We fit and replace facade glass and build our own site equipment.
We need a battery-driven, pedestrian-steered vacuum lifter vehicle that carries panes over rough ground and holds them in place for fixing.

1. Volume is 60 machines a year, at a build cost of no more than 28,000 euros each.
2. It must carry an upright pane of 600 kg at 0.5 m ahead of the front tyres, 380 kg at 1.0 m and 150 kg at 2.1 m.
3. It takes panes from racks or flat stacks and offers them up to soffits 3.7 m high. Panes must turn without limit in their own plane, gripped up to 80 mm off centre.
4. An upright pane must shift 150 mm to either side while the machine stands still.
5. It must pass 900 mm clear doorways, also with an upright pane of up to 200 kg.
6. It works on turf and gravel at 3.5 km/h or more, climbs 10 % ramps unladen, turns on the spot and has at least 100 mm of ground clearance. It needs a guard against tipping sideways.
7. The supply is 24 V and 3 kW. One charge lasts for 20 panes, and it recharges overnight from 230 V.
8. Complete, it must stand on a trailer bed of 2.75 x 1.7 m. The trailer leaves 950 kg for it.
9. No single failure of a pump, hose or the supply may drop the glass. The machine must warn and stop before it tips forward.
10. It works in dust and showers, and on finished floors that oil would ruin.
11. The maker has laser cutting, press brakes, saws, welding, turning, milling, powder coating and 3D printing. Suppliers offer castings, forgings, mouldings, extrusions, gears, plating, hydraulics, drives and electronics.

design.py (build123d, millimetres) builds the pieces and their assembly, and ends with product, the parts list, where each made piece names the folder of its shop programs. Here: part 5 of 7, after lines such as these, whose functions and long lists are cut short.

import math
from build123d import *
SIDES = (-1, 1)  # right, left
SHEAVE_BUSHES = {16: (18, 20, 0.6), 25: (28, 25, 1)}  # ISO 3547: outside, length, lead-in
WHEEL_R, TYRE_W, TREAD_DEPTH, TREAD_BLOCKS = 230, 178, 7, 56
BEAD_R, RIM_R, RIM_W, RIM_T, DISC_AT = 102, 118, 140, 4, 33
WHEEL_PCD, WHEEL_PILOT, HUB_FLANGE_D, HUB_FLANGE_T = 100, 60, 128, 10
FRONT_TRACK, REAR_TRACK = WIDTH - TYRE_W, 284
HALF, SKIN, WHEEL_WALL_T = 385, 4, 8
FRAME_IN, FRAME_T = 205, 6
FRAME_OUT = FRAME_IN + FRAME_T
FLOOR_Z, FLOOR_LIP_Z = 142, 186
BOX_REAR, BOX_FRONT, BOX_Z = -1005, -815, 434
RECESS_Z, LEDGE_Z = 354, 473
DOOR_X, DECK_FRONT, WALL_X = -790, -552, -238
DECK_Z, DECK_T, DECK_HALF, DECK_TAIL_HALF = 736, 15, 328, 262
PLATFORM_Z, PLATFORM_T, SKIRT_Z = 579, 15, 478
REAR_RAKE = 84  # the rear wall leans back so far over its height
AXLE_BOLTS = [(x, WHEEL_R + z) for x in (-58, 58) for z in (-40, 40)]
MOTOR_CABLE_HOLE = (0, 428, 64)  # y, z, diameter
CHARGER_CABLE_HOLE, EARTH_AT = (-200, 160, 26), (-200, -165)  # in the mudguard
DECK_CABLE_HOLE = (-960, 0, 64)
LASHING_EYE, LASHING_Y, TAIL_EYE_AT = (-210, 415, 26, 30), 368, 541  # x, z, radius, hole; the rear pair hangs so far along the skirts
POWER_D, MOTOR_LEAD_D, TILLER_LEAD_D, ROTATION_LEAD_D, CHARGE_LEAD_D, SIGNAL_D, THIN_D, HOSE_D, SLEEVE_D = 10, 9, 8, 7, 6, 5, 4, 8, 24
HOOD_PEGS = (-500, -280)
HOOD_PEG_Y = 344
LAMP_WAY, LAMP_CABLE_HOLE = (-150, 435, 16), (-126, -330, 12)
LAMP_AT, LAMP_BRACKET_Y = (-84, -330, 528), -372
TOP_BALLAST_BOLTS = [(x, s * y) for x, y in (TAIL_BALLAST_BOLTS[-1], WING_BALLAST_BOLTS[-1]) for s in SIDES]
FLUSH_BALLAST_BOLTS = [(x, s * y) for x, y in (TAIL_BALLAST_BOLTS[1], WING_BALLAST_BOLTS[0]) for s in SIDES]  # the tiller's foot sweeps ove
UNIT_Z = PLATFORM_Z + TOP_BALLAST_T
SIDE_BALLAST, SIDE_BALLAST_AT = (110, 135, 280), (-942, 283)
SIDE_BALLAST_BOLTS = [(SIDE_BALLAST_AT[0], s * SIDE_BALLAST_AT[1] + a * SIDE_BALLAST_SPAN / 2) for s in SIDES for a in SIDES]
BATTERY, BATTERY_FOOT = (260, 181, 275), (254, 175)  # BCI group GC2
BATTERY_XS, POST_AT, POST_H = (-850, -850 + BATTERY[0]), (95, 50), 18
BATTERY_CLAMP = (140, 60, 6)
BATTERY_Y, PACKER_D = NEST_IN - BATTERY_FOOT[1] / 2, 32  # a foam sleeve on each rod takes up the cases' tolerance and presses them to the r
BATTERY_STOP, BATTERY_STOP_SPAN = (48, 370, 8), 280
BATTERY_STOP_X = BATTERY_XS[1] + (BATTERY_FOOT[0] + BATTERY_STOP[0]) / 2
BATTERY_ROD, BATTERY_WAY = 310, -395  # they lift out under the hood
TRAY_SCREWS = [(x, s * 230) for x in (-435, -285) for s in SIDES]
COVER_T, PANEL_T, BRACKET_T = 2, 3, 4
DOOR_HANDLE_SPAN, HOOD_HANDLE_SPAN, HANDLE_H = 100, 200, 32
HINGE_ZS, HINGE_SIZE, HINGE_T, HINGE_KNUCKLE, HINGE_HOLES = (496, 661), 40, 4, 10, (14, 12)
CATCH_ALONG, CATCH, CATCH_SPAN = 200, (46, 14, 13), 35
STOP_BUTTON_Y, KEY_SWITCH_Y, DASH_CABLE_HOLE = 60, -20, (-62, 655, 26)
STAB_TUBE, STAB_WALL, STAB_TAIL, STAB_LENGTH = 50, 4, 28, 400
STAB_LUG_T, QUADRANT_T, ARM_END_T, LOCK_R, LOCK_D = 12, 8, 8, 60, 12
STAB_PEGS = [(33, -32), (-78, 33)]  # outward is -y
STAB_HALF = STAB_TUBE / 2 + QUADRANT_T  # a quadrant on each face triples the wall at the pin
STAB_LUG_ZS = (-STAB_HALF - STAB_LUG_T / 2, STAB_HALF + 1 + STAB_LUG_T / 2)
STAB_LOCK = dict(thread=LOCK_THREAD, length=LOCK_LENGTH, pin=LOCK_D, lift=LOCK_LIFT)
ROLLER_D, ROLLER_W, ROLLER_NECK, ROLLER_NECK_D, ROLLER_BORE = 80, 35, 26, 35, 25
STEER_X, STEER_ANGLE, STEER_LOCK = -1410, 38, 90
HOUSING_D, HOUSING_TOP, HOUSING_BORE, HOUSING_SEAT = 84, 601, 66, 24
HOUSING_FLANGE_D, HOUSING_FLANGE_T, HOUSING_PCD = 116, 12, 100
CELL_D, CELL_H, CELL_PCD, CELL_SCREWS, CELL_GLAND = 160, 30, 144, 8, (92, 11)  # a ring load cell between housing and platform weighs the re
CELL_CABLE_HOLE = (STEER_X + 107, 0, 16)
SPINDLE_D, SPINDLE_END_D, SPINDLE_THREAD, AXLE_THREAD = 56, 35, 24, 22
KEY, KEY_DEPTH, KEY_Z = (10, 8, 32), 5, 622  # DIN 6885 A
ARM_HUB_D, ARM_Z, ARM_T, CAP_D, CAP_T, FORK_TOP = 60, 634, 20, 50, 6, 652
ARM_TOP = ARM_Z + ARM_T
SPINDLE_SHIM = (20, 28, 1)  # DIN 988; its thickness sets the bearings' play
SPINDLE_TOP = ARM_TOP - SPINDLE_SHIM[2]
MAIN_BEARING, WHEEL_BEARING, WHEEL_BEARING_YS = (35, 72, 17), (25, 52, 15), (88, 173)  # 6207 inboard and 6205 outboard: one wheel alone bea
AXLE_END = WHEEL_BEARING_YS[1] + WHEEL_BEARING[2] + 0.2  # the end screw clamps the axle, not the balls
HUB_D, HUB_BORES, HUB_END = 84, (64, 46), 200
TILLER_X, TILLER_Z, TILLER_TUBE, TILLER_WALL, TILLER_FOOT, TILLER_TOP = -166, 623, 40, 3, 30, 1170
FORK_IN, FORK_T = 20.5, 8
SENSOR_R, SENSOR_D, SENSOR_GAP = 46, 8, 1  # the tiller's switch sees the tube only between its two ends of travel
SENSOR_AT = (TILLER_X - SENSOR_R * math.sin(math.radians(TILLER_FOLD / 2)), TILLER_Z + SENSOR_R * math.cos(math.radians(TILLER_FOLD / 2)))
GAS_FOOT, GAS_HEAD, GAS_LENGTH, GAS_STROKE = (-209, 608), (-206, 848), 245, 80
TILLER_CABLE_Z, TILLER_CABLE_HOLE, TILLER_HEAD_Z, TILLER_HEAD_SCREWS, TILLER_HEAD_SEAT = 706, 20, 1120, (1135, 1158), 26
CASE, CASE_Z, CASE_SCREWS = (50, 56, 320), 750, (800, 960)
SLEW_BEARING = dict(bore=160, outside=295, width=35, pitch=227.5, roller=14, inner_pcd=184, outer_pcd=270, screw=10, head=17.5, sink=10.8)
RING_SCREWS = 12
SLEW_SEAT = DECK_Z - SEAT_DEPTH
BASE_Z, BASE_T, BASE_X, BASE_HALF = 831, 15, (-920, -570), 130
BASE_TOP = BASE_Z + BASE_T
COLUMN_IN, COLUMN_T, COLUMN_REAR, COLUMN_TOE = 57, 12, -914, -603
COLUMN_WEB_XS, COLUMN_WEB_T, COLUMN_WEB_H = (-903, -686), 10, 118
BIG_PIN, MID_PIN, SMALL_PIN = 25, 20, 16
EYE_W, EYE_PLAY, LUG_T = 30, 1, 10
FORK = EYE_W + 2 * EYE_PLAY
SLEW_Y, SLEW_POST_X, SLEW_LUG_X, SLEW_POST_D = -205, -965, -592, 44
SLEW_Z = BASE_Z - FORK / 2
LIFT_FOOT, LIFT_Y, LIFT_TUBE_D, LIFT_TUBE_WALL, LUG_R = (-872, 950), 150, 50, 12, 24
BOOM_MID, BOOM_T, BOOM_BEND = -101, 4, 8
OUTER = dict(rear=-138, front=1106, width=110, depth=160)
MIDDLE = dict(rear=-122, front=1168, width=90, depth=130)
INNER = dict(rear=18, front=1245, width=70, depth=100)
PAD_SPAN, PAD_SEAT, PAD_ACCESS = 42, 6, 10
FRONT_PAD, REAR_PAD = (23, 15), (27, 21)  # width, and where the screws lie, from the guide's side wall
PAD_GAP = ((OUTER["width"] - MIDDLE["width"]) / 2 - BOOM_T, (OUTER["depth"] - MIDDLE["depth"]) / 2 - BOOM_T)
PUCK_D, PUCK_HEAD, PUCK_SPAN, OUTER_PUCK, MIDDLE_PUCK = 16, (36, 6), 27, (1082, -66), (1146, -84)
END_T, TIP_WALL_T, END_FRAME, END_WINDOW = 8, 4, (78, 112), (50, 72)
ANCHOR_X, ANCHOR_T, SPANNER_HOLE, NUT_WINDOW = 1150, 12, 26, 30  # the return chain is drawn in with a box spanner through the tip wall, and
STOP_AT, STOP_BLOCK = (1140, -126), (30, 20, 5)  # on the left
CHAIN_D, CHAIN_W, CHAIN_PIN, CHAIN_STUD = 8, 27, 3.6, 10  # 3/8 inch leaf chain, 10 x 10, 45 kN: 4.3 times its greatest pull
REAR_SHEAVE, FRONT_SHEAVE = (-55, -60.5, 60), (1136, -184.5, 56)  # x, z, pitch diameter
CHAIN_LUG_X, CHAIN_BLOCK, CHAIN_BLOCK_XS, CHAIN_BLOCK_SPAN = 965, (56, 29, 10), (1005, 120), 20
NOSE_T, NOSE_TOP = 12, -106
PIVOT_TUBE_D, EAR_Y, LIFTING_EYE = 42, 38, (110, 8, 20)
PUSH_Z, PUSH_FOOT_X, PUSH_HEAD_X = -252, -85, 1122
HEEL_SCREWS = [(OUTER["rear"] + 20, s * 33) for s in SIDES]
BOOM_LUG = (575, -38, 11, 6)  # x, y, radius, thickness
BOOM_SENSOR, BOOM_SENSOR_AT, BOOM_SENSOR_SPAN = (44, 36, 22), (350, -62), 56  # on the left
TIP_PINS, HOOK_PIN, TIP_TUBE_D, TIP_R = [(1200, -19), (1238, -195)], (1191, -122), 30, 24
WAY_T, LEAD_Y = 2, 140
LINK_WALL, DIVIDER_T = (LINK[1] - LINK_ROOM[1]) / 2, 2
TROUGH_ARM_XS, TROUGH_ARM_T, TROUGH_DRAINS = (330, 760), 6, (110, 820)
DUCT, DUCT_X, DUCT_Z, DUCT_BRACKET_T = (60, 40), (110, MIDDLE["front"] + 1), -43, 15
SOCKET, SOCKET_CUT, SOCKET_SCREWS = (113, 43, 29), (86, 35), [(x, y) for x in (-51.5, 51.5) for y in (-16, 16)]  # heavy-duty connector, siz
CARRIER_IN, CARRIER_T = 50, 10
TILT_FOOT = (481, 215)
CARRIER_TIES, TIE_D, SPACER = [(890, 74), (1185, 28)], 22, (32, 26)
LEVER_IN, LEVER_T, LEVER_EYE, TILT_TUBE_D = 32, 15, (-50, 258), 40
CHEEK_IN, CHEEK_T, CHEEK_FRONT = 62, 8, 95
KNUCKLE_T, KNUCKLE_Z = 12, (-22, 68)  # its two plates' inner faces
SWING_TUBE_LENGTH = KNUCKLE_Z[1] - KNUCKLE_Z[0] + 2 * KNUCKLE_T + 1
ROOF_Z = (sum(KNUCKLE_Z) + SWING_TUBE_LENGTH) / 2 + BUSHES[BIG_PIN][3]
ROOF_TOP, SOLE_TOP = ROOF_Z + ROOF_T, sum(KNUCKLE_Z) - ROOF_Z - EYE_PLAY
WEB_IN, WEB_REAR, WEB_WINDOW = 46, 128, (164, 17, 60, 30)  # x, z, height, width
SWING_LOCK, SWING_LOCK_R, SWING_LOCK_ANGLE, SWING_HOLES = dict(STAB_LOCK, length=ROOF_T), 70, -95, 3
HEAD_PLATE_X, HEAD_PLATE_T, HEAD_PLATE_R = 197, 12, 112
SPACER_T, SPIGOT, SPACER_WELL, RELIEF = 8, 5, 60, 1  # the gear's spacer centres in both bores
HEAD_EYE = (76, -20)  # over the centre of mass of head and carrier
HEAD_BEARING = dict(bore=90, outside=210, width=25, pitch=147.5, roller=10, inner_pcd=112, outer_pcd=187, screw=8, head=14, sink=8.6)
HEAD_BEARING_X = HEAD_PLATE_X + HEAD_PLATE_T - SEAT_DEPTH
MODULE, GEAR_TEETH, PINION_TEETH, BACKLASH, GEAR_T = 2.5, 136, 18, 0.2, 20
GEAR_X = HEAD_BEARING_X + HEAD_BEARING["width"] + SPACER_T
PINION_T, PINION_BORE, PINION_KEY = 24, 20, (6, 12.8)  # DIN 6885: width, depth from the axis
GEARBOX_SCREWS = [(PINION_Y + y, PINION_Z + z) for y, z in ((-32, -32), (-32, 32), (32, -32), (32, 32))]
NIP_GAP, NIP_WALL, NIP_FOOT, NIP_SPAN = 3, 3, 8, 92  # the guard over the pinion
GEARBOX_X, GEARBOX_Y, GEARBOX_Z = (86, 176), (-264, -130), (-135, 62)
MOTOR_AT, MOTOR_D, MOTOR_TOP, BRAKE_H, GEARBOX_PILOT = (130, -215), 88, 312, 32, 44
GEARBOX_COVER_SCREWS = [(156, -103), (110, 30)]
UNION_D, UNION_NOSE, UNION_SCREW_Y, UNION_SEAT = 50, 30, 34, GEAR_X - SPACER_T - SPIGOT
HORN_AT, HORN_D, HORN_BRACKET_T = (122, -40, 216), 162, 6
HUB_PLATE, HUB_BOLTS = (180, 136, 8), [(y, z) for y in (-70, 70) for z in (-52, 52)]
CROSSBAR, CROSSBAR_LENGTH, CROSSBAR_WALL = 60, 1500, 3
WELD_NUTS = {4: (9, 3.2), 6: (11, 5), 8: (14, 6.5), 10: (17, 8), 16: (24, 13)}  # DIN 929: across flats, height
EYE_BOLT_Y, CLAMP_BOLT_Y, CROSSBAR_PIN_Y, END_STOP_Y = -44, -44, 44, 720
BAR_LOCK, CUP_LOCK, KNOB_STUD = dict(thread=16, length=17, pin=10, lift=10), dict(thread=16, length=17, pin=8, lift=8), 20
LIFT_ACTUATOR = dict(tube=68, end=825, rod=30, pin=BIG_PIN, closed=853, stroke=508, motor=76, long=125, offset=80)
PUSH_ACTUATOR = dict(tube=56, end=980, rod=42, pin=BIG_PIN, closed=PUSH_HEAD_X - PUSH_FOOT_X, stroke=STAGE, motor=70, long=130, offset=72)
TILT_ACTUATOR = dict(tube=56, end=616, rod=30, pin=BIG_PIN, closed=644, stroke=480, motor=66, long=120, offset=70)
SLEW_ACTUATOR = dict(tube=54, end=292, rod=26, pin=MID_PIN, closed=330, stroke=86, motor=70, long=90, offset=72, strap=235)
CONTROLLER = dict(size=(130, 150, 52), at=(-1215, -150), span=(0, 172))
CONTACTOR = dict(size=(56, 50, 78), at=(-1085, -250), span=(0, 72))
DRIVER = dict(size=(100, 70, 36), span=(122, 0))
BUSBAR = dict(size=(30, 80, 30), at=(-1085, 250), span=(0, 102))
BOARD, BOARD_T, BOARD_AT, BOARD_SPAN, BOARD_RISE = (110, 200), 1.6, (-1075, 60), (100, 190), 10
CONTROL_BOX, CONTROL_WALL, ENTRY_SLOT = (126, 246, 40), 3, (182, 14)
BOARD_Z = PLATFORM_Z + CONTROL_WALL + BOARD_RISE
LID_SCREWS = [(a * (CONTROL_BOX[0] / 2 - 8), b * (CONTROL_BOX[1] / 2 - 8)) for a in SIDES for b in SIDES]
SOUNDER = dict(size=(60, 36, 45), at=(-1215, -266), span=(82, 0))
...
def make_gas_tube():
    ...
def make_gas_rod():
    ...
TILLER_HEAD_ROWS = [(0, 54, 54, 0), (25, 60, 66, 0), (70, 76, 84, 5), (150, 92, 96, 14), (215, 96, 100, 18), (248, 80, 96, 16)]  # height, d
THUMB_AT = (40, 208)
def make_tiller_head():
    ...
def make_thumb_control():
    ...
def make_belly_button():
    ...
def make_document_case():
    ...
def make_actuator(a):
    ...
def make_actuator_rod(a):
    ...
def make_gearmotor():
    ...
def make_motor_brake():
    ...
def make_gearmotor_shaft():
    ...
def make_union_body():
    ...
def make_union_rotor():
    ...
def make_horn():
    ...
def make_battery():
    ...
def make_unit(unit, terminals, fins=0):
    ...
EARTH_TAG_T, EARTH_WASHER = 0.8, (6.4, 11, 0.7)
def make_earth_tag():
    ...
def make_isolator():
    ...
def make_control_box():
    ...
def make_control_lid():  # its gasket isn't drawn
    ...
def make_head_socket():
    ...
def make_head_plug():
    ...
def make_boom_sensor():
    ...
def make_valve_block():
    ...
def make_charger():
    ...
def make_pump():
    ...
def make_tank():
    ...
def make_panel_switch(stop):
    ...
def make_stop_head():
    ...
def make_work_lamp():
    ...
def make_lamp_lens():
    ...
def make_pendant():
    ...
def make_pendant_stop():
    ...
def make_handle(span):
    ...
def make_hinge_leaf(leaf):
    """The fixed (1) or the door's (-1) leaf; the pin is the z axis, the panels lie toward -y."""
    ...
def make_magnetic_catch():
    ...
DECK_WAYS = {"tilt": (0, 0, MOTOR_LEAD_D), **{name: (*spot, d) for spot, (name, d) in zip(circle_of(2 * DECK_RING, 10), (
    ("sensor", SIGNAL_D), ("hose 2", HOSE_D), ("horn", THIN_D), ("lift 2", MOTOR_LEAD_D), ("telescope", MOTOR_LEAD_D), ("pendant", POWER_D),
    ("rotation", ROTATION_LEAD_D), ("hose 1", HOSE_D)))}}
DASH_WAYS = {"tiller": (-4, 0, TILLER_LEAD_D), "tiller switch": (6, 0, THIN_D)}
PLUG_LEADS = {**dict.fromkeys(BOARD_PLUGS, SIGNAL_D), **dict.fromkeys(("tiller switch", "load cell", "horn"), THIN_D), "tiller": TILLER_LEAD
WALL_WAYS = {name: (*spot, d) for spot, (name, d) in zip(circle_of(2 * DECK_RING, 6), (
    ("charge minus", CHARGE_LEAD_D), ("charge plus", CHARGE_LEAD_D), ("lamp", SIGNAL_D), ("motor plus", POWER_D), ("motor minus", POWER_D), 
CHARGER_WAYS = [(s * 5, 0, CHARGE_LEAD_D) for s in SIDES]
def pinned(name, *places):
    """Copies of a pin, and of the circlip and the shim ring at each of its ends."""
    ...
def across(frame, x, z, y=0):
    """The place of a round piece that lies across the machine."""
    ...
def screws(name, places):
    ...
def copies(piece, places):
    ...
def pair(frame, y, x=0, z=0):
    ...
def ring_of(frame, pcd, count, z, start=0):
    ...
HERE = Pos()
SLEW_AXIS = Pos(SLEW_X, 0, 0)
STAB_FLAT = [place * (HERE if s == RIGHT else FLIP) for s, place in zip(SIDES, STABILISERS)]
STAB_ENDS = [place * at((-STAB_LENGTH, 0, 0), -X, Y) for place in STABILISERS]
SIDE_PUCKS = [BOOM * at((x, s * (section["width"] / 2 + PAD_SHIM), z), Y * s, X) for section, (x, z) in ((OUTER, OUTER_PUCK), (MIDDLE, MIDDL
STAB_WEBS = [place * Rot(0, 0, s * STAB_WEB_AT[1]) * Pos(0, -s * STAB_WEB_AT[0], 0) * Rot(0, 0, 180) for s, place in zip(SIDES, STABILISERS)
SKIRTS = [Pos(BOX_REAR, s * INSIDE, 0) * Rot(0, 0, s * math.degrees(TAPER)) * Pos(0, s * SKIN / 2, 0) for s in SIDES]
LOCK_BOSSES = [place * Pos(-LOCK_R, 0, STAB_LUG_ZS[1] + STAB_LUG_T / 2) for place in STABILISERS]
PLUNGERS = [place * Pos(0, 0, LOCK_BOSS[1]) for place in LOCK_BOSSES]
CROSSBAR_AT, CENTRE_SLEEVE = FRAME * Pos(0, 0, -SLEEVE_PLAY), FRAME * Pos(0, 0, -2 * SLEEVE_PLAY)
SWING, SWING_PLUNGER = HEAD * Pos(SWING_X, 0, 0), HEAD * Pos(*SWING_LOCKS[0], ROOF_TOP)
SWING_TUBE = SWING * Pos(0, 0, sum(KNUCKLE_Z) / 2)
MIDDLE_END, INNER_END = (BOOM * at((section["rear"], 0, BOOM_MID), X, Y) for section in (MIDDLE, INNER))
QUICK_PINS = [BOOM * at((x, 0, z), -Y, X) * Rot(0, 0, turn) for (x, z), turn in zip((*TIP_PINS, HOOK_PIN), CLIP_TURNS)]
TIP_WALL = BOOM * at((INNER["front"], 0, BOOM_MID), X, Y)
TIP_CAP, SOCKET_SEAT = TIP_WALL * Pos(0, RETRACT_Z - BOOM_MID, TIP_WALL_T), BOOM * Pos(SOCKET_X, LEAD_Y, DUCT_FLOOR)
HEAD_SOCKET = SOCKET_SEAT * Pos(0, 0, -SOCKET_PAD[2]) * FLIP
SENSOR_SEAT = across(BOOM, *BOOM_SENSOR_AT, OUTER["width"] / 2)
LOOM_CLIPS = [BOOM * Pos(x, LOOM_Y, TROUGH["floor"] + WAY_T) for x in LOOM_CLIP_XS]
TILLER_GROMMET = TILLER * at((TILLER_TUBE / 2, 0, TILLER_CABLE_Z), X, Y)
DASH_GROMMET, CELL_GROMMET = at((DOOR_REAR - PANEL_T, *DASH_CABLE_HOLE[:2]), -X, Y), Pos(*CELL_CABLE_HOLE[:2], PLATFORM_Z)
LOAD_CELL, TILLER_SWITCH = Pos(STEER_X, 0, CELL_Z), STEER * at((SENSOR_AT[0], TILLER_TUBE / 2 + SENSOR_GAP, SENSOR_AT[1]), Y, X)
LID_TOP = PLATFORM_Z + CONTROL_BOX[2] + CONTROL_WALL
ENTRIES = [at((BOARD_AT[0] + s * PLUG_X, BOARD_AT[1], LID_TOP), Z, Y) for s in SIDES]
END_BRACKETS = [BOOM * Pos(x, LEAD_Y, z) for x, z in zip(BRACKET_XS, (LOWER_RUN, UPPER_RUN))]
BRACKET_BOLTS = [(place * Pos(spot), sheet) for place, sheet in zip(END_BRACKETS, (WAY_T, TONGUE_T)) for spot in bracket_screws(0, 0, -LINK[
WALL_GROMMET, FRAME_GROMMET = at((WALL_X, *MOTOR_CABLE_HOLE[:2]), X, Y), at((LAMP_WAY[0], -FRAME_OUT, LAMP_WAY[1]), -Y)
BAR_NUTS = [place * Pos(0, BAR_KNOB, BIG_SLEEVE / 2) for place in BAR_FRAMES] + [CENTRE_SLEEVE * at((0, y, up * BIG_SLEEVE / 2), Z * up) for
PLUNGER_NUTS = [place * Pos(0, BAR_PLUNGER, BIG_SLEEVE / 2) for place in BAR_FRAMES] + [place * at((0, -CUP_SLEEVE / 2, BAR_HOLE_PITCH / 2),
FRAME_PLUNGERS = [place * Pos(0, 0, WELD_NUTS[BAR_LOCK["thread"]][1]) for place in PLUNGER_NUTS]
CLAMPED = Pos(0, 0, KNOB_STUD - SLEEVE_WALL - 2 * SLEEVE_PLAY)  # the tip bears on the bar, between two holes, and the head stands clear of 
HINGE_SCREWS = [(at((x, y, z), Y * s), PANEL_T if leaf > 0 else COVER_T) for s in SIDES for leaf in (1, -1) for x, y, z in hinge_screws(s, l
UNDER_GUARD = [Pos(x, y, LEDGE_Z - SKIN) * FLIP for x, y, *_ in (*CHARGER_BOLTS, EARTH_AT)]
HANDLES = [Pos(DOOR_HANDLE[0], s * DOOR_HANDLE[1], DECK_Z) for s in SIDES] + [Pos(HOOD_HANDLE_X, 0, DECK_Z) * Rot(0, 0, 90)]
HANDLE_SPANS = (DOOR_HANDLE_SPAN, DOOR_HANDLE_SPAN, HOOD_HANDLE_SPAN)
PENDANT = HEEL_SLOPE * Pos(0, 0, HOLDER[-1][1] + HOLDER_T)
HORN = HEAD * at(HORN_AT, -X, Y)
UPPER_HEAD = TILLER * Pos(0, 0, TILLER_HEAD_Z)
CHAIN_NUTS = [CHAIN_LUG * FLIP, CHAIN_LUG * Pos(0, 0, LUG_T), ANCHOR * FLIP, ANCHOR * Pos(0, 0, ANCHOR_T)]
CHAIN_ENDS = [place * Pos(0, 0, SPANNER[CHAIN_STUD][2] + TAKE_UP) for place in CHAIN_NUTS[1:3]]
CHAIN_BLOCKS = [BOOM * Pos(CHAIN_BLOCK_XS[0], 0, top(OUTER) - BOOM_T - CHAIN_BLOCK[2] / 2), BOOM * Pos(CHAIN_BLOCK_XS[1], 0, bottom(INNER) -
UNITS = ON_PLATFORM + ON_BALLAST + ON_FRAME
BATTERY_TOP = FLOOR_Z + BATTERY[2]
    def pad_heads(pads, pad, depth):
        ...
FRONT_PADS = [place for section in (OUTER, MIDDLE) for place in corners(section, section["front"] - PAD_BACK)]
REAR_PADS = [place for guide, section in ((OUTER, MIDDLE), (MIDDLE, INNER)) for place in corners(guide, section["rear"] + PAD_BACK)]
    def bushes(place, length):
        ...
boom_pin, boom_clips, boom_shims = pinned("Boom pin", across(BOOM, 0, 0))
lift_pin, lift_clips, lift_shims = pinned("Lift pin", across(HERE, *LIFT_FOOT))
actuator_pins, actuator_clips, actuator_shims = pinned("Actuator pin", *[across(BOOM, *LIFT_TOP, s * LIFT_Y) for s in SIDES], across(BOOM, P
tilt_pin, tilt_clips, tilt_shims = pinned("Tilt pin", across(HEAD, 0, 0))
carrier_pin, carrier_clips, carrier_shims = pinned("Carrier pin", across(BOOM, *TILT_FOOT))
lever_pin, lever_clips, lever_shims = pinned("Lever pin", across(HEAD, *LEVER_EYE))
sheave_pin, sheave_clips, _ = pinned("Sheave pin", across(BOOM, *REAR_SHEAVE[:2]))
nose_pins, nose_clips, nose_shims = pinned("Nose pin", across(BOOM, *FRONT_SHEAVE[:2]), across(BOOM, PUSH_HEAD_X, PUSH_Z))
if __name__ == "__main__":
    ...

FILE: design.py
    fork_pin, fork_clips, fork_shims = pinned("Fork pin", across(TILLER, 0, TILLER_Z))
    slew_pin, slew_clips, slew_shims = pinned("Slew pin", Pos(SLEW_LUG_X, SLEW_Y, BASE_TOP - FORKS["Slew pin"][1] / 2))
    stabiliser_pins, stabiliser_clips, stabiliser_shims = pinned("Stabiliser pin", *[place * Pos(0, 0, sum(STAB_LUG_ZS) / 2) for place in STABILISERS])
    swing_pin, swing_clips, swing_shims = pinned("Swing pin", SWING * Pos(0, 0, ROOF_TOP - FORKS["Swing pin"][1] / 2))
    crossbar_pin, crossbar_clips, crossbar_shims = pinned("Crossbar pin", CENTRE_SLEEVE * Pos(0, CROSSBAR_PIN_Y, 0))

    assembly = Compound(children=[
        HERE * make_floor(),  # Floor-1
        *copies(make_frame_plate(), pair(HERE, FRAME_IN + FRAME_T / 2)),  # Frame plate
        Pos(WALL_X, 0, 0) * make_cross_wall(),  # Cross wall-1
        Pos(DECK_FRONT, 0, 0) * make_bulkhead(),  # Bulkhead-1
        aimed((BOX_REAR + SKIN, 0, FLOOR_Z), (BOX_REAR + SKIN - REAR_RAKE, 0, SKIRT_Z)) * make_rear_wall(),  # Rear wall-1
        HERE * make_nose_plate(),  # Nose plate-1
        *copies(make_wheel_wall(), [Pos(WALL_X - WHEEL_WALL_T / 2, 0, 0) * Rot(0, 0, 90 - s * 90) for s in SIDES]),  # Wheel wall
        *copies(make_lashing_eye(), pair(HERE, LASHING_Y) + [place * Pos(-TAIL_EYE_AT, 0, SKIRT_Z) * Rot(0, 90, 0) * Pos(-WALL_X, 0, -LASHING_EYE[1]) for place in SKIRTS]),  # Lashing eye
        *copies(make_box_wall(), [Pos(BOX_FRONT - SKIN / 2, 0, 0) * Rot(0, 0, 90 - s * 90) for s in SIDES]),  # Box wall
        *copies(make_side_plate(), pair(HERE, HALF - SKIN / 2)),  # Side plate
        HERE * make_right_ledge(),  # Right ledge-1
        HERE * make_left_ledge(),  # Left ledge-1
        Pos(0, 0, PLATFORM_Z) * make_platform(),  # Platform-1
        *copies(make_rear_side(), SKIRTS),  # Rear side
        HERE * make_tail_plate(),  # Tail plate-1
        Pos(0, 0, DECK_Z) * make_deck(),  # Deck-1
        HERE * make_mudguard(),  # Mudguard-1
        HERE * make_right_panel(),  # Right panel-1
        HERE * make_left_panel(),  # Left panel-1
        HERE * make_dash(),  # Dash-1
        HERE * make_lamp_bracket(),  # Lamp bracket-1
        Pos(SLEW_POST_X, SLEW_Y, DECK_Z) * make_slew_post(),  # Slew post-1
        *copies(make_stabiliser_lug(), [place * Pos(0, 0, -s * STAB_LUG_ZS[0]) for s, place in zip(SIDES, STAB_FLAT)]),  # Stabiliser lug
        *copies(make_lock_lug(), [place * Pos(0, 0, -s * STAB_LUG_ZS[1]) for s, place in zip(SIDES, STAB_FLAT)]),  # Lock lug
        *copies(make_stabiliser_web(), STAB_WEBS),  # Stabiliser web
        *copies(make_lock_boss(), LOCK_BOSSES),  # Lock boss
        *copies(make_peg(), [place * Pos(x, -s * y, -STAB_HALF) for s, place in zip(SIDES, STABILISERS) for x, y in STAB_PEGS]
                + [Pos(x, y, PLATFORM_Z) for x, y in STEER_PEGS] + [Pos(x, s * HOOD_PEG_Y, LEDGE_Z - 2 * SKIN) for s in SIDES for x in HOOD_PEGS]),  # Peg
        Pos(0, 0, PLATFORM_Z - PLATFORM_T) * make_tail_ballast(),  # Tail ballast-1
        Pos(0, 0, PLATFORM_Z - PLATFORM_T) * make_right_ballast(),  # Right ballast-1
        Pos(0, 0, PLATFORM_Z - PLATFORM_T) * make_left_ballast(),  # Left ballast-1
        Pos(0, 0, PLATFORM_Z) * make_top_ballast(),  # Top ballast-1
        *screws("Tail ballast bolt", [Pos(*spot, PLATFORM_Z) for spot in FLUSH_BALLAST_BOLTS]),  # Tail ballast bolt
        *screws("Top ballast bolt", [Pos(*spot, UNIT_Z) for spot in TOP_BALLAST_BOLTS]),  # Top ballast bolt
        *copies(make_side_ballast(), pair(HERE, SIDE_BALLAST_AT[1], SIDE_BALLAST_AT[0], FLOOR_Z)),  # Side ballast
        *screws("Side ballast bolt", [at((x, y, FLOOR_Z - SKIN), -Z) for x, y in SIDE_BALLAST_BOLTS]),  # Side ballast bolt
        Pos(0, 0, FLOOR_Z) * make_battery_nest(),  # Battery nest-1
        *copies(make_nut(8, *WELD_NUTS[8]), [at((x, y, FLOOR_Z - SKIN), -Z) for x, y in FLOOR_NUTS]),  # Floor nut
        Pos(BATTERY_STOP_X, 0, FLOOR_Z) * make_battery_stop(),  # Battery stop-1
        *screws("Battery stop screw", [Pos(x, y, FLOOR_Z + BATTERY_STOP[2]) for x, y in FLOOR_NUTS[2:]]),  # Battery stop screw
        *copies(make_battery(), BATTERIES),  # Battery
        *copies(make_turned((0, 0), (4, 0), (4, -BATTERY_ROD), (0, -BATTERY_ROD)), [Pos(x, 0, FLOOR_Z - SKIN - 11 + BATTERY_ROD) for x in BATTERY_XS]),  # Battery rod
        *copies(make_turned((4, 0), (PACKER_D / 2, 0), (PACKER_D / 2, BATTERY[2]), (4, BATTERY[2])), [Pos(x, 0, FLOOR_Z) for x in BATTERY_XS]),  # Battery packer
        *copies(make_battery_clamp(), [Pos(x, 0, BATTERY_TOP) for x in BATTERY_XS]),  # Battery clamp
        *copies(make_lock_nut(8), [Pos(x, 0, BATTERY_TOP + BATTERY_CLAMP[2]) for x in BATTERY_XS]),  # Battery nut
        HERE * make_tool_tray(),  # Tool tray-1
        *screws("Tray screw", [Pos(x, y, LEDGE_Z + COVER_T) for x, y in TRAY_SCREWS]),  # Tray screw

        ON_BALLAST[0][1] * make_unit(CONTROLLER, 5, 9),  # Traction controller-1
        ON_PLATFORM[0][1] * make_unit(CONTACTOR, 3),  # Contactor-1
        ON_PLATFORM[1][1] * make_isolator(),  # Isolator-1
        ON_PLATFORM[2][1] * make_unit(BUSBAR, 4),  # Busbar-1
        *copies(make_unit(DRIVER, 5, 5), [place for _, place in ON_BALLAST[3:]]),  # Motor driver
        ON_BALLAST[1][1] * make_unit(FUSE_BOX, 12),  # Fuse box-1
        ON_BALLAST[2][1] * make_unit(SOUNDER, 1),  # Back-up alarm-1
        *copies(make_pump(), [place for _, place in ON_FRAME[:2]]),  # Vacuum pump
        *copies(make_valve_block(), [place for _, place in ON_FRAME[2:4]]),  # Valve block
        *copies(make_tank(), [place for _, place in ON_FRAME[4:]]),  # Vacuum tank
        ON_MUDGUARD * make_charger(),  # Charger-1
        *screws("Charger bolt", [Pos(spot) * Pos(0, 0, FOOT_T) for spot in CHARGER_BOLTS]),  # Charger bolt
        Pos(*EARTH_AT, LEDGE_Z) * make_ring(*EARTH_WASHER),  # Earth washer-1
        Pos(*EARTH_AT, LEDGE_Z + EARTH_WASHER[2]) * make_earth_tag(),  # Earth tag-1
        *screws("Earth screw", [Pos(*EARTH_AT, LEDGE_Z + EARTH_WASHER[2] + EARTH_TAG_T)]),  # Earth screw
        UNDER_GUARD[2] * make_nut(6, *WELD_NUTS[6]),  # Earth nut-1
        *copies(make_lock_nut(6), UNDER_GUARD[:2]),  # Charger nut
        *screws("Unit screw", [place * Pos(x, y, FOOT_T) for unit, place in UNITS for x, y in fixings(unit)]),  # Unit screw
        Pos(*BOARD_AT, PLATFORM_Z) * make_control_box(),  # Control box-1
        *copies(make_standoff(), [Pos(x, y, BOARD_Z - BOARD_RISE) for x, y in BOARD_POSTS]),  # Standoff
        Pos(*BOARD_AT, BOARD_Z) * make_logic_board(),  # Logic board-1
        *screws("Board screw", [Pos(x, y, BOARD_Z + BOARD_T) for x, y in BOARD_POSTS]),  # Board screw
        Pos(*BOARD_AT, LID_TOP - CONTROL_WALL) * make_control_lid(),  # Control lid-1
        *screws("Lid screw", [Pos(*BOARD_AT, LID_TOP) * Pos(x, y, 0) for x, y in LID_SCREWS]),  # Lid screw
        ENTRIES[0] * make_slit_grommet(ENTRY_SLOT, CONTROL_WALL, *[(BOARD_PLUGS[name][1], PLUG_LEADS[name]) for name in PLUG_ROWS[0]]),  # Rear entry-1
        ENTRIES[1] * make_slit_grommet(ENTRY_SLOT, CONTROL_WALL, *[(BOARD_PLUGS[name][1], PLUG_LEADS[name]) for name in PLUG_ROWS[1]]),  # Front entry-1
        DASH_SLOPE[0] * make_panel_switch(True),  # Stop button-1
        DASH_SLOPE[0] * make_stop_head(),  # Stop button head-1
        DASH_SLOPE[1] * make_panel_switch(False),  # Key switch-1
        *copies(make_ring(22, 29, 6), [place * Pos(0, 0, -PANEL_T - 6) for place in DASH_SLOPE]),  # Switch nut
        DASH_GROMMET * make_grommet(DASH_CABLE_HOLE[2], PANEL_T, *DASH_WAYS.values()),  # Dash grommet-1
        CELL_GROMMET * make_grommet(CELL_CABLE_HOLE[2], PLATFORM_T, (0, 0, THIN_D)),  # Cell grommet-1
        Pos(*DECK_CABLE_HOLE[:2], DECK_Z) * make_grommet(DECK_CABLE_HOLE[2], DECK_T, *DECK_WAYS.values()),  # Deck grommet-1
        Pos(*LAMP_CABLE_HOLE[:2], LEDGE_Z) * make_grommet(LAMP_CABLE_HOLE[2], SKIN, (0, 0, SIGNAL_D)),  # Lamp grommet-1
        FRAME_GROMMET * make_grommet(LAMP_WAY[2], FRAME_T, (0, 0, SIGNAL_D)),  # Frame grommet-1
        Pos(*CHARGER_CABLE_HOLE[:2], LEDGE_Z) * make_grommet(CHARGER_CABLE_HOLE[2], SKIN, *CHARGER_WAYS),  # Charger grommet-1
        WALL_GROMMET * make_grommet(MOTOR_CABLE_HOLE[2], SKIN, *WALL_WAYS.values()),  # Wall grommet-1
        Pos(LAMP_AT) * make_work_lamp(),  # Work lamp-1
        Pos(LAMP_AT) * make_lamp_lens(),  # Lamp lens-1
        *screws("Lamp bolt", [Pos(LAMP_AT) * FLIP * Pos(0, 0, BRACKET_T)]),  # Lamp bolt
        *copies(make_magnetic_catch(), CATCHES),  # Magnetic catch
        *screws("Catch screw", [place * Pos(s * CATCH_SPAN / 2, 0, FOOT_T) for place in CATCHES for s in SIDES]),  # Catch screw

        HERE * make_right_door_side(),  # Right door side-1
        HERE * make_right_door_top(),  # Right door top-1
        HERE * make_left_door_side(),  # Left door side-1
        HERE * make_left_door_top(),  # Left door top-1
        HERE * make_door_seal(),  # Door seal-1
        *copies(make_hinge_leaf(1), HINGES),  # Fixed leaf
        *copies(make_hinge_leaf(-1), HINGES),  # Door leaf
        *screws("Hinge screw", [place * Pos(0, 0, HINGE_T) for place, _ in HINGE_SCREWS]),  # Hinge screw
        *copies(make_nut(4, *WELD_NUTS[4]), [place * FLIP * Pos(0, 0, sheet) for place, sheet in HINGE_SCREWS]),  # Hinge nut
        HERE * make_hood_top(),  # Hood top-1
        HERE * make_right_hood_side(),  # Right hood side-1
        HERE * make_left_hood_side(),  # Left hood side-1
        *copies(make_handle(DOOR_HANDLE_SPAN), [place * Pos(0, 0, COVER_T) for place in HANDLES[:2]]),  # Door handle
        HANDLES[2] * Pos(0, 0, COVER_T) * make_handle(HOOD_HANDLE_SPAN),  # Hood handle-1
        *screws("Handle screw", [place * Pos(s * span / 2, 0, 0) * FLIP for place, span in zip(HANDLES, HANDLE_SPANS) for s in SIDES]),  # Handle screw

        *copies(make_stabiliser_arm(), STABILISERS),  # Stabiliser arm
        *copies(make_quadrant(), [place * Pos(0, 0, -s * z) for s, place in zip(SIDES, STAB_FLAT) for z in about(STAB_TUBE + QUADRANT_T)]),  # Quadrant
        *copies(make_arm_end(), STAB_ENDS),  # Arm end
        *copies(make_roller_axle(), STAB_ENDS),  # Roller axle
        *copies(make_roller(), [place * Pos(0, 0, ARM_END_T + ROLLER_NECK + 0.1 + k * (ROLLER_W + 0.1)) for place in STAB_ENDS for k in (0, 1)]),  # Roller
        *copies(make_circlip(ROLLER_BORE), [place * Pos(0, 0, ARM_END_T + ROLLER_NECK + 2 * ROLLER_W + 0.5) for place in STAB_ENDS]),  # Roller clip
        *stabiliser_pins,  # Stabiliser pin
        *stabiliser_clips,  # Stabiliser clip
        *stabiliser_shims,  # Stabiliser shim
        *copies(make_plunger_body(STAB_LOCK), PLUNGERS),  # Plunger body
        *copies(make_plunger_pin(STAB_LOCK), PLUNGERS),  # Plunger pin

        Pos(0, 0, WHEEL_R) * make_transaxle(),  # Transaxle-1
        *copies(make_half_shaft(), [place * Pos(0, 0, -FRONT_TRACK / 2) for place in FRONT_WHEELS]),  # Half shaft
        *screws("Axle bolt", [at((x, s * FRAME_OUT, z), Y * s) for s in SIDES for x, z in AXLE_BOLTS]),  # Axle bolt
        *copies(make_rim(), WHEELS),  # Rim
        *copies(make_tyre(), WHEELS),  # Tyre
        *screws("Wheel bolt", [spot for place in WHEELS for spot in ring_of(place, WHEEL_PCD, 4, DISC_AT + RIM_T)]),  # Wheel bolt

        Pos(STEER_X, 0, 0) * make_steering_housing(),  # Steering housing-1
        LOAD_CELL * make_load_cell(),  # Load cell-1
        *screws("Housing screw", ring_of(LOAD_CELL * FLIP, HOUSING_PCD, CELL_SCREWS, HOUSING_FLANGE_T)),  # Housing screw
        *screws("Cell screw", ring_of(LOAD_CELL * FLIP, CELL_PCD, CELL_SCREWS, 0, 22.5)),  # Cell screw
        *copies(make_taper_cup(), [STEER * Pos(0, 0, LOWER_SEAT) * FLIP, STEER * Pos(0, 0, UPPER_SEAT)]),  # Steering cup
        *copies(make_taper_cone(), [STEER * Pos(0, 0, LOWER_SEAT) * FLIP, STEER * Pos(0, 0, UPPER_SEAT)]),  # Steering cone
        *copies(make_shaft_seal(), [STEER * Pos(0, 0, SKIRT_Z), STEER * Pos(0, 0, HOUSING_TOP) * FLIP]),  # Shaft seal
        STEER * make_spindle(),  # Spindle-1
        STEER * at((0, 0, WHEEL_R), Y, Z) * make_rear_axle(),  # Rear axle-1
        STEER * Pos(SPINDLE_END_D / 2 - KEY_DEPTH, 0, KEY_Z) * make_parallel_key(),  # Parallel key-1
        STEER * make_arm_hub(),  # Arm hub-1
        STEER * Pos(0, 0, ARM_Z) * make_steering_arm(),  # Steering arm-1
        *copies(make_tiller_fork(), pair(STEER, FORK_IN + FORK_T / 2)),  # Tiller fork
        TILLER_SWITCH * make_tiller_switch(),  # Tiller switch-1
        STEER * at((SENSOR_AT[0], FORK_IN + FORK_T, SENSOR_AT[1]), Y) * make_nut(SENSOR_D, 13, 4),  # Tiller switch nut-1
        STEER * Pos(0, 0, SPINDLE_TOP) * make_ring(*SPINDLE_SHIM),  # Spindle shim-1
        STEER * Pos(0, 0, ARM_TOP) * make_spindle_cap(),  # Spindle cap-1
        *screws("Spindle screw", [STEER * Pos(0, 0, ARM_TOP + CAP_T)]),  # Spindle screw
        *copies(make_wheel_hub(), REAR_AXLES),  # Wheel hub
        *copies(make_main_bearing_inner(), [place * Pos(0, 0, WHEEL_BEARING_YS[0]) for place in REAR_AXLES]),  # Main bearing inner
        *copies(make_ring(47, *MAIN_BEARING[1:]), [place * Pos(0, 0, WHEEL_BEARING_YS[0]) for place in REAR_AXLES]),  # Main bearing outer
        *copies(make_ring(WHEEL_BEARING[0], 33.6, WHEEL_BEARING[2]), [place * Pos(0, 0, WHEEL_BEARING_YS[1]) for place in REAR_AXLES]),  # Wheel bearing inner
        *copies(make_ring(34, *WHEEL_BEARING[1:]), [place * Pos(0, 0, WHEEL_BEARING_YS[1]) for place in REAR_AXLES]),  # Wheel bearing outer
        *copies(make_ring(10.5, 30, 2.5), [place * Pos(0, 0, AXLE_END) for place in REAR_AXLES]),  # Hub washer

        *screws("Hub screw", [place * Pos(0, 0, AXLE_END + 2.5) for place in REAR_AXLES]),  # Hub screw
        *copies(make_hub_cap(), [place * Pos(0, 0, HUB_END) for place in REAR_AXLES]),  # Hub cap

        TILLER * make_tiller_tube(),  # Tiller tube-1
        TILLER * Pos(0, -(TILLER_TUBE + FORK_T) / 2, 0) * make_spring_lug(),  # Spring lug-1
        TILLER_GROMMET * make_grommet(TILLER_CABLE_HOLE, TILLER_WALL, (0, 0, TILLER_LEAD_D)),  # Tiller grommet-1
        *fork_pin,  # Fork pin
        *fork_clips,  # Fork clip
        *fork_shims,  # Fork shim
        GAS * make_gas_tube(),  # Gas spring tube-1
        GAS * Pos(GAS_FITTED, 0, 0) * make_gas_rod(),  # Gas spring rod-1
        *copies(make_shoulder_screw(), [STEER * at((GAS_FOOT[0], -FORK_IN - FORK_T, GAS_FOOT[1]), -Y), STEER * at((GAS_HEAD[0], -TILLER_TUBE / 2 - FORK_T, GAS_HEAD[1]), -Y)]),  # Shoulder screw
        UPPER_HEAD * make_tiller_head(),  # Tiller head-1
        *copies(make_thumb_control(), pair(UPPER_HEAD, 69, *THUMB_AT)),  # Thumb control
        UPPER_HEAD * Pos(TILLER_HEAD_ROWS[-1][3], 0, TILLER_HEAD_ROWS[-1][0]) * make_belly_button(),  # Belly button-1
        *screws("Tiller head screw", [TILLER * at((-TILLER_HEAD_SEAT, 0, z), -X) for z in TILLER_HEAD_SCREWS]),  # Tiller head screw
        *copies(make_lock_nut(6), [TILLER * at((TILLER_HEAD_SEAT, 0, z), X) for z in TILLER_HEAD_SCREWS]),  # Tiller head nut
        TILLER * Pos(TILLER_TUBE / 2, 0, CASE_Z) * make_document_case(),  # Document case-1
        *screws("Case screw", [TILLER * at((TILLER_TUBE / 2 - TILLER_WALL, 0, z), -X) for z in CASE_SCREWS]),  # Case screw

        SLEW_AXIS * Pos(0, 0, SLEW_SEAT) * make_slewing_outer(SLEW_BEARING),  # Slew bearing outer-1
        SLEW_AXIS * Pos(0, 0, SLEW_SEAT) * make_slewing_inner(SLEW_BEARING),  # Slew bearing inner-1
        *screws("Slew ring screw", ring_of(SLEW_AXIS, SLEW_BEARING["outer_pcd"], RING_SCREWS, SLEW_SEAT + SLEW_BEARING["width"] - SLEW_BEARING["sink"])),  # Slew ring screw
        SLEW_AXIS * make_pedestal(),  # Pedestal-1
        *screws("Pedestal screw", ring_of(SLEW_AXIS, SLEW_BEARING["inner_pcd"], RING_SCREWS, BASE_Z - SLEW_BEARING["sink"])),  # Pedestal screw
        Pos(0, 0, BASE_Z) * make_column_base(),  # Column base-1
        HERE * make_slew_lug(),  # Slew lug-1
        *copies(make_column_side(), pair(HERE, COLUMN_IN + COLUMN_T / 2)),  # Column side
        *copies(make_column_web(), [Pos(x, 0, BASE_TOP) for x in COLUMN_WEB_XS]),  # Column web
        across(HERE, *LIFT_FOOT) * make_lift_tube(),  # Lift tube-1
        *copies(make_lift_cheek(), [Pos(0, 0, LIFT_FOOT[1]) * turn for turn in (FLIP, HERE)]),  # Lift cheek
        *screws("Column screw", [SLEW_AXIS * Pos(x, y, BASE_TOP) for x, y in COLUMN_SCREWS]),  # Column screw
        SLEW * make_actuator(SLEW_ACTUATOR),  # Slew actuator-1
        SLEW * Pos(SLEW_LENGTH, 0, 0) * make_actuator_rod(SLEW_ACTUATOR),  # Slew rod-1
        Pos(SLEW_POST_X, SLEW_Y, SLEW_Z + EYE_W / 2 + 0.5) * make_circlip(MID_PIN),  # Post clip-1
        *slew_pin,  # Slew pin
        *slew_clips,  # Slew clip
        *slew_shims,  # Slew shim
        *lift_pin,  # Lift pin
        *lift_clips,  # Lift clip
        *lift_shims,  # Lift shim
        *copies(make_actuator(LIFT_ACTUATOR), LIFTS),  # Lift actuator
        *copies(make_actuator_rod(LIFT_ACTUATOR), [place * Pos(LIFT_LENGTH, 0, 0) for place in LIFTS]),  # Lift rod
        *actuator_pins,  # Actuator pin
        *actuator_clips,  # Actuator clip
        *actuator_shims,  # Actuator shim
        *boom_pin,  # Boom pin
        *boom_clips,  # Boom clip
        *boom_shims,  # Boom shim

        BOOM * make_outer_boom(),  # Outer boom-1
        BOOM * make_outer_bottom(),  # Outer bottom-1
        BOOM * Pos(0, BOOM_LUG[1], 0) * make_boom_lug(),  # Boom lug-1
        SENSOR_SEAT * make_boom_sensor(),  # Boom sensor-1
        *screws("Sensor screw", [SENSOR_SEAT * Pos(x, 0, FOOT_T) for x in about(BOOM_SENSOR_SPAN)]),  # Sensor screw
        *copies(make_boom_ear(), pair(BOOM, EAR_Y)),  # Boom ear
        across(BOOM, 0, 0) * make_pivot_tube(),  # Pivot tube-1
        *copies(make_bush(BIG_PIN), bushes(across(BOOM, 0, 0), OUTER["width"]) + bushes(across(HERE, *LIFT_FOOT), LIFT_TUBE_LENGTH)),  # Boom bush
        BOOM * make_right_outrigger(),  # Right outrigger-1
        BOOM * make_left_outrigger(),  # Left outrigger-1
        *copies(make_outrigger_web(), [BOOM * Pos(OUTRIGGER_WEB_X, 0, 0) * Rot(0, 0, 90 - s * 90) for s in SIDES]),  # Outrigger web
        *copies(make_outrigger_lug(), pair(BOOM, LIFT_Y - (FORK + LUG_T) / 2)),  # Outrigger lug
        BOOM * Pos(0, 0, SADDLE_Z) * make_saddle(),  # Saddle-1
        BOOM * Pos(0, 0, bottom(OUTER)) * make_heel_plate(),  # Heel plate-1
        *copies(make_heel_lug(), pair(BOOM, (FORK + LUG_T) / 2)),  # Heel lug
        BOOM * Pos(CHAIN_LUG_X, 0, 0) * make_chain_lug(),  # Chain lug-1
        *copies(make_chain_tensioner(), CHAIN_ENDS),  # Chain tensioner
        *copies(make_nut(CHAIN_STUD, *SPANNER[CHAIN_STUD][::2]), CHAIN_NUTS),  # Chain nut
        CHAIN_BLOCKS[0] * make_chain_block(),  # Chain block-1
        CHAIN_BLOCKS[1] * make_chain_anchor(),  # Chain anchor-1
        *screws("Chain block screw", [CHAIN_BLOCKS[0] * Pos(spot) for spot in anchor_screws(0, CHAIN_BLOCK[2] / 2 + BOOM_T)]),  # Chain block screw
        *copies(make_front_pad(), FRONT_PADS),  # Front pad
        *copies(make_pad_shim(), FRONT_PADS),  # Pad shim
        *screws("Front pad screw", pad_heads(FRONT_PADS, FRONT_PAD, -BOOM_T)),  # Front pad screw
        *copies(make_rear_pad(), REAR_PADS),  # Rear pad
        *screws("Rear pad screw", pad_heads(REAR_PADS, REAR_PAD, PAD_GAP[1] - PAD_SEAT)),  # Rear pad screw
        *copies(make_side_puck(), SIDE_PUCKS),  # Side puck
        *copies(make_puck_shim(), SIDE_PUCKS),  # Puck shim
        *screws("Puck screw", [place * Pos(s * PUCK_SPAN / 2, 0, PUCK_HEAD[1]) for place in SIDE_PUCKS for s in SIDES]),  # Puck screw
        BOOM * make_heel_cover(),  # Heel cover-1
        HEEL_SLOPE * make_pendant_holder(),  # Pendant holder-1
        *screws("Heel screw", [BOOM * Pos(x, y, top(OUTER) + COVER_T) for x, y in HEEL_SCREWS]),  # Heel screw
        PENDANT * make_pendant(),  # Pendant-1
        PENDANT * at((132, 0, 18), X) * make_pendant_stop(),  # Pendant stop-1
        PUSH * make_actuator(PUSH_ACTUATOR),  # Telescope actuator-1
        PUSH * Pos(PUSH_ACTUATOR["closed"], 0, 0) * make_actuator_rod(PUSH_ACTUATOR),  # Telescope rod-1

        BOOM * make_middle_top(),  # Middle top-1
        BOOM * make_middle_bottom(),  # Middle bottom-1
        MIDDLE_END * make_middle_end(),  # Middle end-1
        BOOM * Pos(0, -(MIDDLE["width"] + NOSE_T) / 2, 0) * make_right_nose(),  # Right nose-1
        BOOM * Pos(0, (MIDDLE["width"] + NOSE_T) / 2, 0) * make_left_nose(),  # Left nose-1
        BOOM * make_nose_bar(),  # Nose bar-1
        *screws("Stop screw", [across(BOOM, *STOP_AT, MIDDLE["width"] / 2 + NOSE_T)]),  # Stop screw
        across(BOOM, *REAR_SHEAVE[:2]) * make_rear_sheave(),  # Rear sheave-1
        across(BOOM, *FRONT_SHEAVE[:2]) * make_front_sheave(),  # Front sheave-1
        across(BOOM, *REAR_SHEAVE[:2]) * Pos(0, 0, -SHEAVE_BUSHES[SMALL_PIN][1] / 2) * make_sheave_bush(SMALL_PIN),  # Rear sheave bush-1
        across(BOOM, *FRONT_SHEAVE[:2]) * Pos(0, 0, -SHEAVE_BUSHES[BIG_PIN][1] / 2) * make_sheave_bush(BIG_PIN),  # Front sheave bush-1
        *sheave_pin,  # Sheave pin
        *sheave_clips,  # Sheave clip
        *nose_pins,  # Nose pin
        *nose_clips,  # Nose clip
        *nose_shims,  # Nose shim
        *copies(make_nose_sleeve(), [across(BOOM, PUSH_HEAD_X, PUSH_Z, s * (MIDDLE["width"] + FORK) / 4) for s in SIDES]),  # Nose sleeve
        BOOM * make_inner_top(),  # Inner top-1
        BOOM * make_inner_bottom(),  # Inner bottom-1
        INNER_END * make_inner_end(),  # Inner end-1
        BOOM * at((ANCHOR_X, 0, BOOM_MID), X, Y) * make_anchor_bar(),  # Anchor bar-1
        *copies(make_trough_arm(), [BOOM * Pos(x, 0, 0) for x in TROUGH_ARM_XS]),  # Trough arm
        BOOM * make_lead_trough(),  # Lead trough-1
        *copies(make_loom_clip(), LOOM_CLIPS),  # Loom clip
        *screws("Clip screw", [place * Pos(0, 0, LINK_WALL) for place in LOOM_CLIPS]),  # Clip screw
        *copies(make_lock_nut(6), [place * FLIP * Pos(0, 0, WAY_T) for place in LOOM_CLIPS]),  # Clip nut
        BOOM * Pos(0, LEAD_Y, 0) * make_energy_chain(),  # Energy chain-1
        *copies(make_end_bracket(), END_BRACKETS),  # End bracket
        *screws("Bracket screw", [place * Pos(0, 0, LINK_WALL) for place, _ in BRACKET_BOLTS]),  # Bracket screw
        *copies(make_lock_nut(6), [place * FLIP * Pos(0, 0, sheet) for place, sheet in BRACKET_BOLTS]),  # Bracket nut
        BOOM * Pos(0, LEAD_Y, DUCT_Z) * make_lead_duct(),  # Lead duct-1
        BOOM * Pos(0, LEAD_Y, TONGUE_TOP) * make_duct_tongue(),  # Duct tongue-1
        BOOM * Pos(DUCT_X[1], 0, 0) * make_duct_bracket(),  # Duct bracket-1
        SOCKET_SEAT * make_socket_pad(),  # Socket pad-1
        BOOM * Pos(STOP_BLOCK_X, INNER["width"] / 2, STOP_AT[1]) * make_stop_block(),  # Stop block-1
        TIP_WALL * make_tip_wall(),  # Tip wall-1
        TIP_CAP * make_grommet(SPANNER_HOLE, TIP_WALL_T),  # Tip grommet-1
        HEAD_SOCKET * make_head_socket(),  # Head socket-1
        HEAD_SOCKET * Pos(0, 0, SOCKET[2]) * make_head_plug(),  # Head plug-1
        *screws("Socket screw", [HEAD_SOCKET * Pos(x, y, FOOT_T) for x, y in SOCKET_SCREWS]),  # Socket screw
        across(BOOM, *HOOK_PIN) * make_hook_tube(),  # Hook tube-1
        *copies(make_tip_cheek(), pair(BOOM, (INNER["width"] + LUG_T) / 2)),  # Tip cheek
        *copies(make_tip_tube(), [across(BOOM, *spot) for spot in TIP_PINS]),  # Tip tube

        *copies(make_carrier_plate(), pair(BOOM, CARRIER_IN + CARRIER_T / 2)),  # Carrier plate
        *copies(make_carrier_tie(), [across(BOOM, *spot) for spot in CARRIER_TIES]),  # Carrier tie
        *copies(make_head_pin(), QUICK_PINS[:2]),  # Head pin
        QUICK_PINS[2] * make_hook_pin(),  # Hook pin-1
        *copies(make_wire_clip(), [place * Pos(0, 0, CLIP_AT) for place in QUICK_PINS]),  # Wire clip
        TILT * make_actuator(TILT_ACTUATOR),  # Tilt actuator-1
        TILT * Pos(TILT_LENGTH, 0, 0) * make_actuator_rod(TILT_ACTUATOR),  # Tilt rod-1
        *carrier_pin,  # Carrier pin
        *carrier_clips,  # Carrier clip
        *carrier_shims,  # Carrier shim
        *copies(make_carrier_sleeve(), [across(BOOM, *TILT_FOOT, s * (CARRIER_IN + FORK / 2) / 2) for s in SIDES]),  # Carrier sleeve
        *lever_pin,  # Lever pin
        *lever_clips,  # Lever clip
        *lever_shims,  # Lever shim
        *copies(make_lever_sleeve(), [across(HEAD, *LEVER_EYE, s * (LEVER_IN + FORK / 2) / 2) for s in SIDES]),  # Lever sleeve
        *tilt_pin,  # Tilt pin
        *tilt_clips,  # Tilt clip
        *tilt_shims,  # Tilt shim

        HEAD * Pos(HEAD_PLATE_X, 0, 0) * make_head_plate(),  # Head plate-1
        *copies(make_lever(), pair(HEAD, LEVER_IN + LEVER_T / 2)),  # Lever
        across(HEAD, 0, 0) * make_tilt_tube(),  # Tilt tube-1
        *copies(make_bush(MID_PIN), bushes(across(HEAD, 0, 0), TILT_TUBE_LENGTH)),  # Tilt bush
        *copies(make_head_cheek(), pair(HEAD, CHEEK_IN + CHEEK_T / 2)),  # Head cheek
        HEAD * Pos(0, 0, KNUCKLE_Z[0]) * make_knuckle_plate(),  # Knuckle plate-1
        HEAD * Pos(0, 0, KNUCKLE_Z[1]) * make_swing_plate(),  # Swing plate-1
        SWING_TUBE * make_swing_tube(),  # Swing tube-1
        *copies(make_bush(BIG_PIN), bushes(SWING_TUBE, SWING_TUBE_LENGTH)),  # Swing bush
        *swing_pin,  # Swing pin
        *swing_clips,  # Swing clip
        *swing_shims,  # Swing shim
        SWING_PLUNGER * make_plunger_body(SWING_LOCK),  # Swing plunger body-1
        SWING_PLUNGER * make_plunger_pin(SWING_LOCK),  # Swing plunger pin-1
        HEAD * Pos(0, 0, ROOF_Z) * make_head_roof(),  # Head roof-1
        HEAD * Pos(0, 0, SOLE_TOP) * make_head_sole(),  # Head sole-1
        *copies(make_head_web(), pair(HEAD, WEB_IN + CHEEK_T / 2)),  # Head web
        HEAD * Pos(HORN_AT[0], 0, 0) * make_horn_bracket(),  # Horn bracket-1
        HORN * make_horn(),  # Alarm horn-1
        HORN * FLIP * Pos(0, 0, HORN_BRACKET_T) * make_lock_nut(8),  # Stud nut-1
        ROTOR * Pos(0, 0, HEAD_BEARING_X) * Rot(0, 0, 15) * make_slewing_outer(HEAD_BEARING),  # Head bearing outer-1
        ROTOR * Pos(0, 0, HEAD_BEARING_X) * make_slewing_inner(HEAD_BEARING),  # Head bearing inner-1
        *screws("Head ring screw", ring_of(ROTOR, HEAD_BEARING["outer_pcd"], RING_SCREWS, GEAR_X - SPACER_T - HEAD_BEARING["sink"], 15)),  # Head ring screw
        ROTOR * Pos(0, 0, GEAR_X) * make_gear_spacer(),  # Gear spacer-1
        ROTOR * Pos(0, 0, GEAR_X) * make_ring_gear(),  # Ring gear-1
        *screws("Gear screw", ring_of(ROTOR, HEAD_BEARING["inner_pcd"], RING_SCREWS, GEAR_X + GEAR_T - HEAD_BEARING["sink"])),  # Gear screw
        ROTOR * make_union_body(),  # Rotary union-1
        ROTOR * make_union_rotor(),  # Union rotor-1
        ROTOR * Pos(0, 0, GEAR_X) * make_nut(UNION_NOSE, 36, 6),  # Union nut-1
        *screws("Union screw", [HEAD * at((HEAD_PLATE_X - 8, s * UNION_SCREW_Y, 0), -X) for s in SIDES]),  # Union screw
        HEAD * make_gearmotor(),  # Gearmotor-1
        HEAD * Pos(*MOTOR_AT, MOTOR_TOP - BRAKE_H) * make_motor_brake(),  # Motor brake-1
        PINION * make_gearmotor_shaft(),  # Gearmotor shaft-1
        PINION * Pos(0, 0, GEAR_X - (PINION_T - GEAR_T) / 2) * make_pinion(),  # Pinion-1
        PINION * Pos(0, 0, GEAR_X + (PINION_T + GEAR_T) / 2 + 0.1) * make_circlip(PINION_BORE),  # Pinion clip-1
        *screws("Gearbox screw", [HEAD * at((HEAD_PLATE_X + HEAD_PLATE_T, y, z), X) for y, z in GEARBOX_SCREWS]),  # Gearbox screw
        HEAD * NIP_GUARD * make_nip_guard(),  # Nip guard-1
        *screws("Guard screw", pair(HEAD * NIP_GUARD, NIP_SPAN / 2, 0, NIP_FOOT)),  # Guard screw
        HEAD * make_gearbox_cover(),  # Gearbox cover-1
        *screws("Cover screw", [HEAD * at((x, GEARBOX_Y[0] - COVER_T, z), -Y) for x, z in GEARBOX_COVER_SCREWS]),  # Cover screw

        HEAD * Pos(GEAR_X + GEAR_T, 0, 0) * make_hub_plate(),  # Hub plate-1
        *screws("Hub bolt", [HEAD * at((GEAR_X + GEAR_T + HUB_PLATE[2], y, z), X) for y, z in HUB_BOLTS]),  # Hub bolt
        CENTRE_SLEEVE * make_centre_sleeve(),  # Centre sleeve-1
        CROSSBAR_AT * make_crossbar(),  # Crossbar-1
        *crossbar_pin,  # Crossbar pin
        *crossbar_clips,  # Crossbar clip
        *crossbar_shims,  # Crossbar shim
        *copies(make_tube_plug(CROSSBAR, CROSSBAR_WALL), [CROSSBAR_AT * at((0, y, 0), Y * y, X) for y in about(CROSSBAR_LENGTH)]),  # Crossbar plug
        *screws("End stop", pair(CROSSBAR_AT * FLIP, -END_STOP_Y, 0, CROSSBAR / 2)),  # End stop
        *copies(make_nut(10, *WELD_NUTS[10]), BAR_NUTS),  # Bar nut
        *copies(make_star_knob(10), [place * CLAMPED for place in BAR_NUTS[:2]]),  # Bar knob

        *copies(make_eye_bolt(), [BAR_NUTS[2] * Pos(0, 0, WELD_NUTS[10][1]), HEAD * Pos(*HEAD_EYE, ROOF_TOP)]),  # Eye bolt
        *screws("Crossbar bolt", [BAR_NUTS[3] * CLAMPED]),  # Crossbar bolt
        BAR_NUTS[3] * Pos(0, 0, WELD_NUTS[10][1]) * make_nut(10, SPANNER[10][0], 5),  # Jam nut-1
        *copies(make_nut(BAR_LOCK["thread"], *WELD_NUTS[BAR_LOCK["thread"]]), PLUNGER_NUTS),  # Plunger nut
        *copies(make_plunger_body(BAR_LOCK), FRAME_PLUNGERS[:2]),  # Bar plunger body
        *copies(make_plunger_pin(BAR_LOCK), FRAME_PLUNGERS[:2]),  # Bar plunger pin
        *copies(make_plunger_body(CUP_LOCK), FRAME_PLUNGERS[2:]),  # Cup plunger body
        *copies(make_plunger_pin(CUP_LOCK), FRAME_PLUNGERS[2:]),  # Cup plunger pin
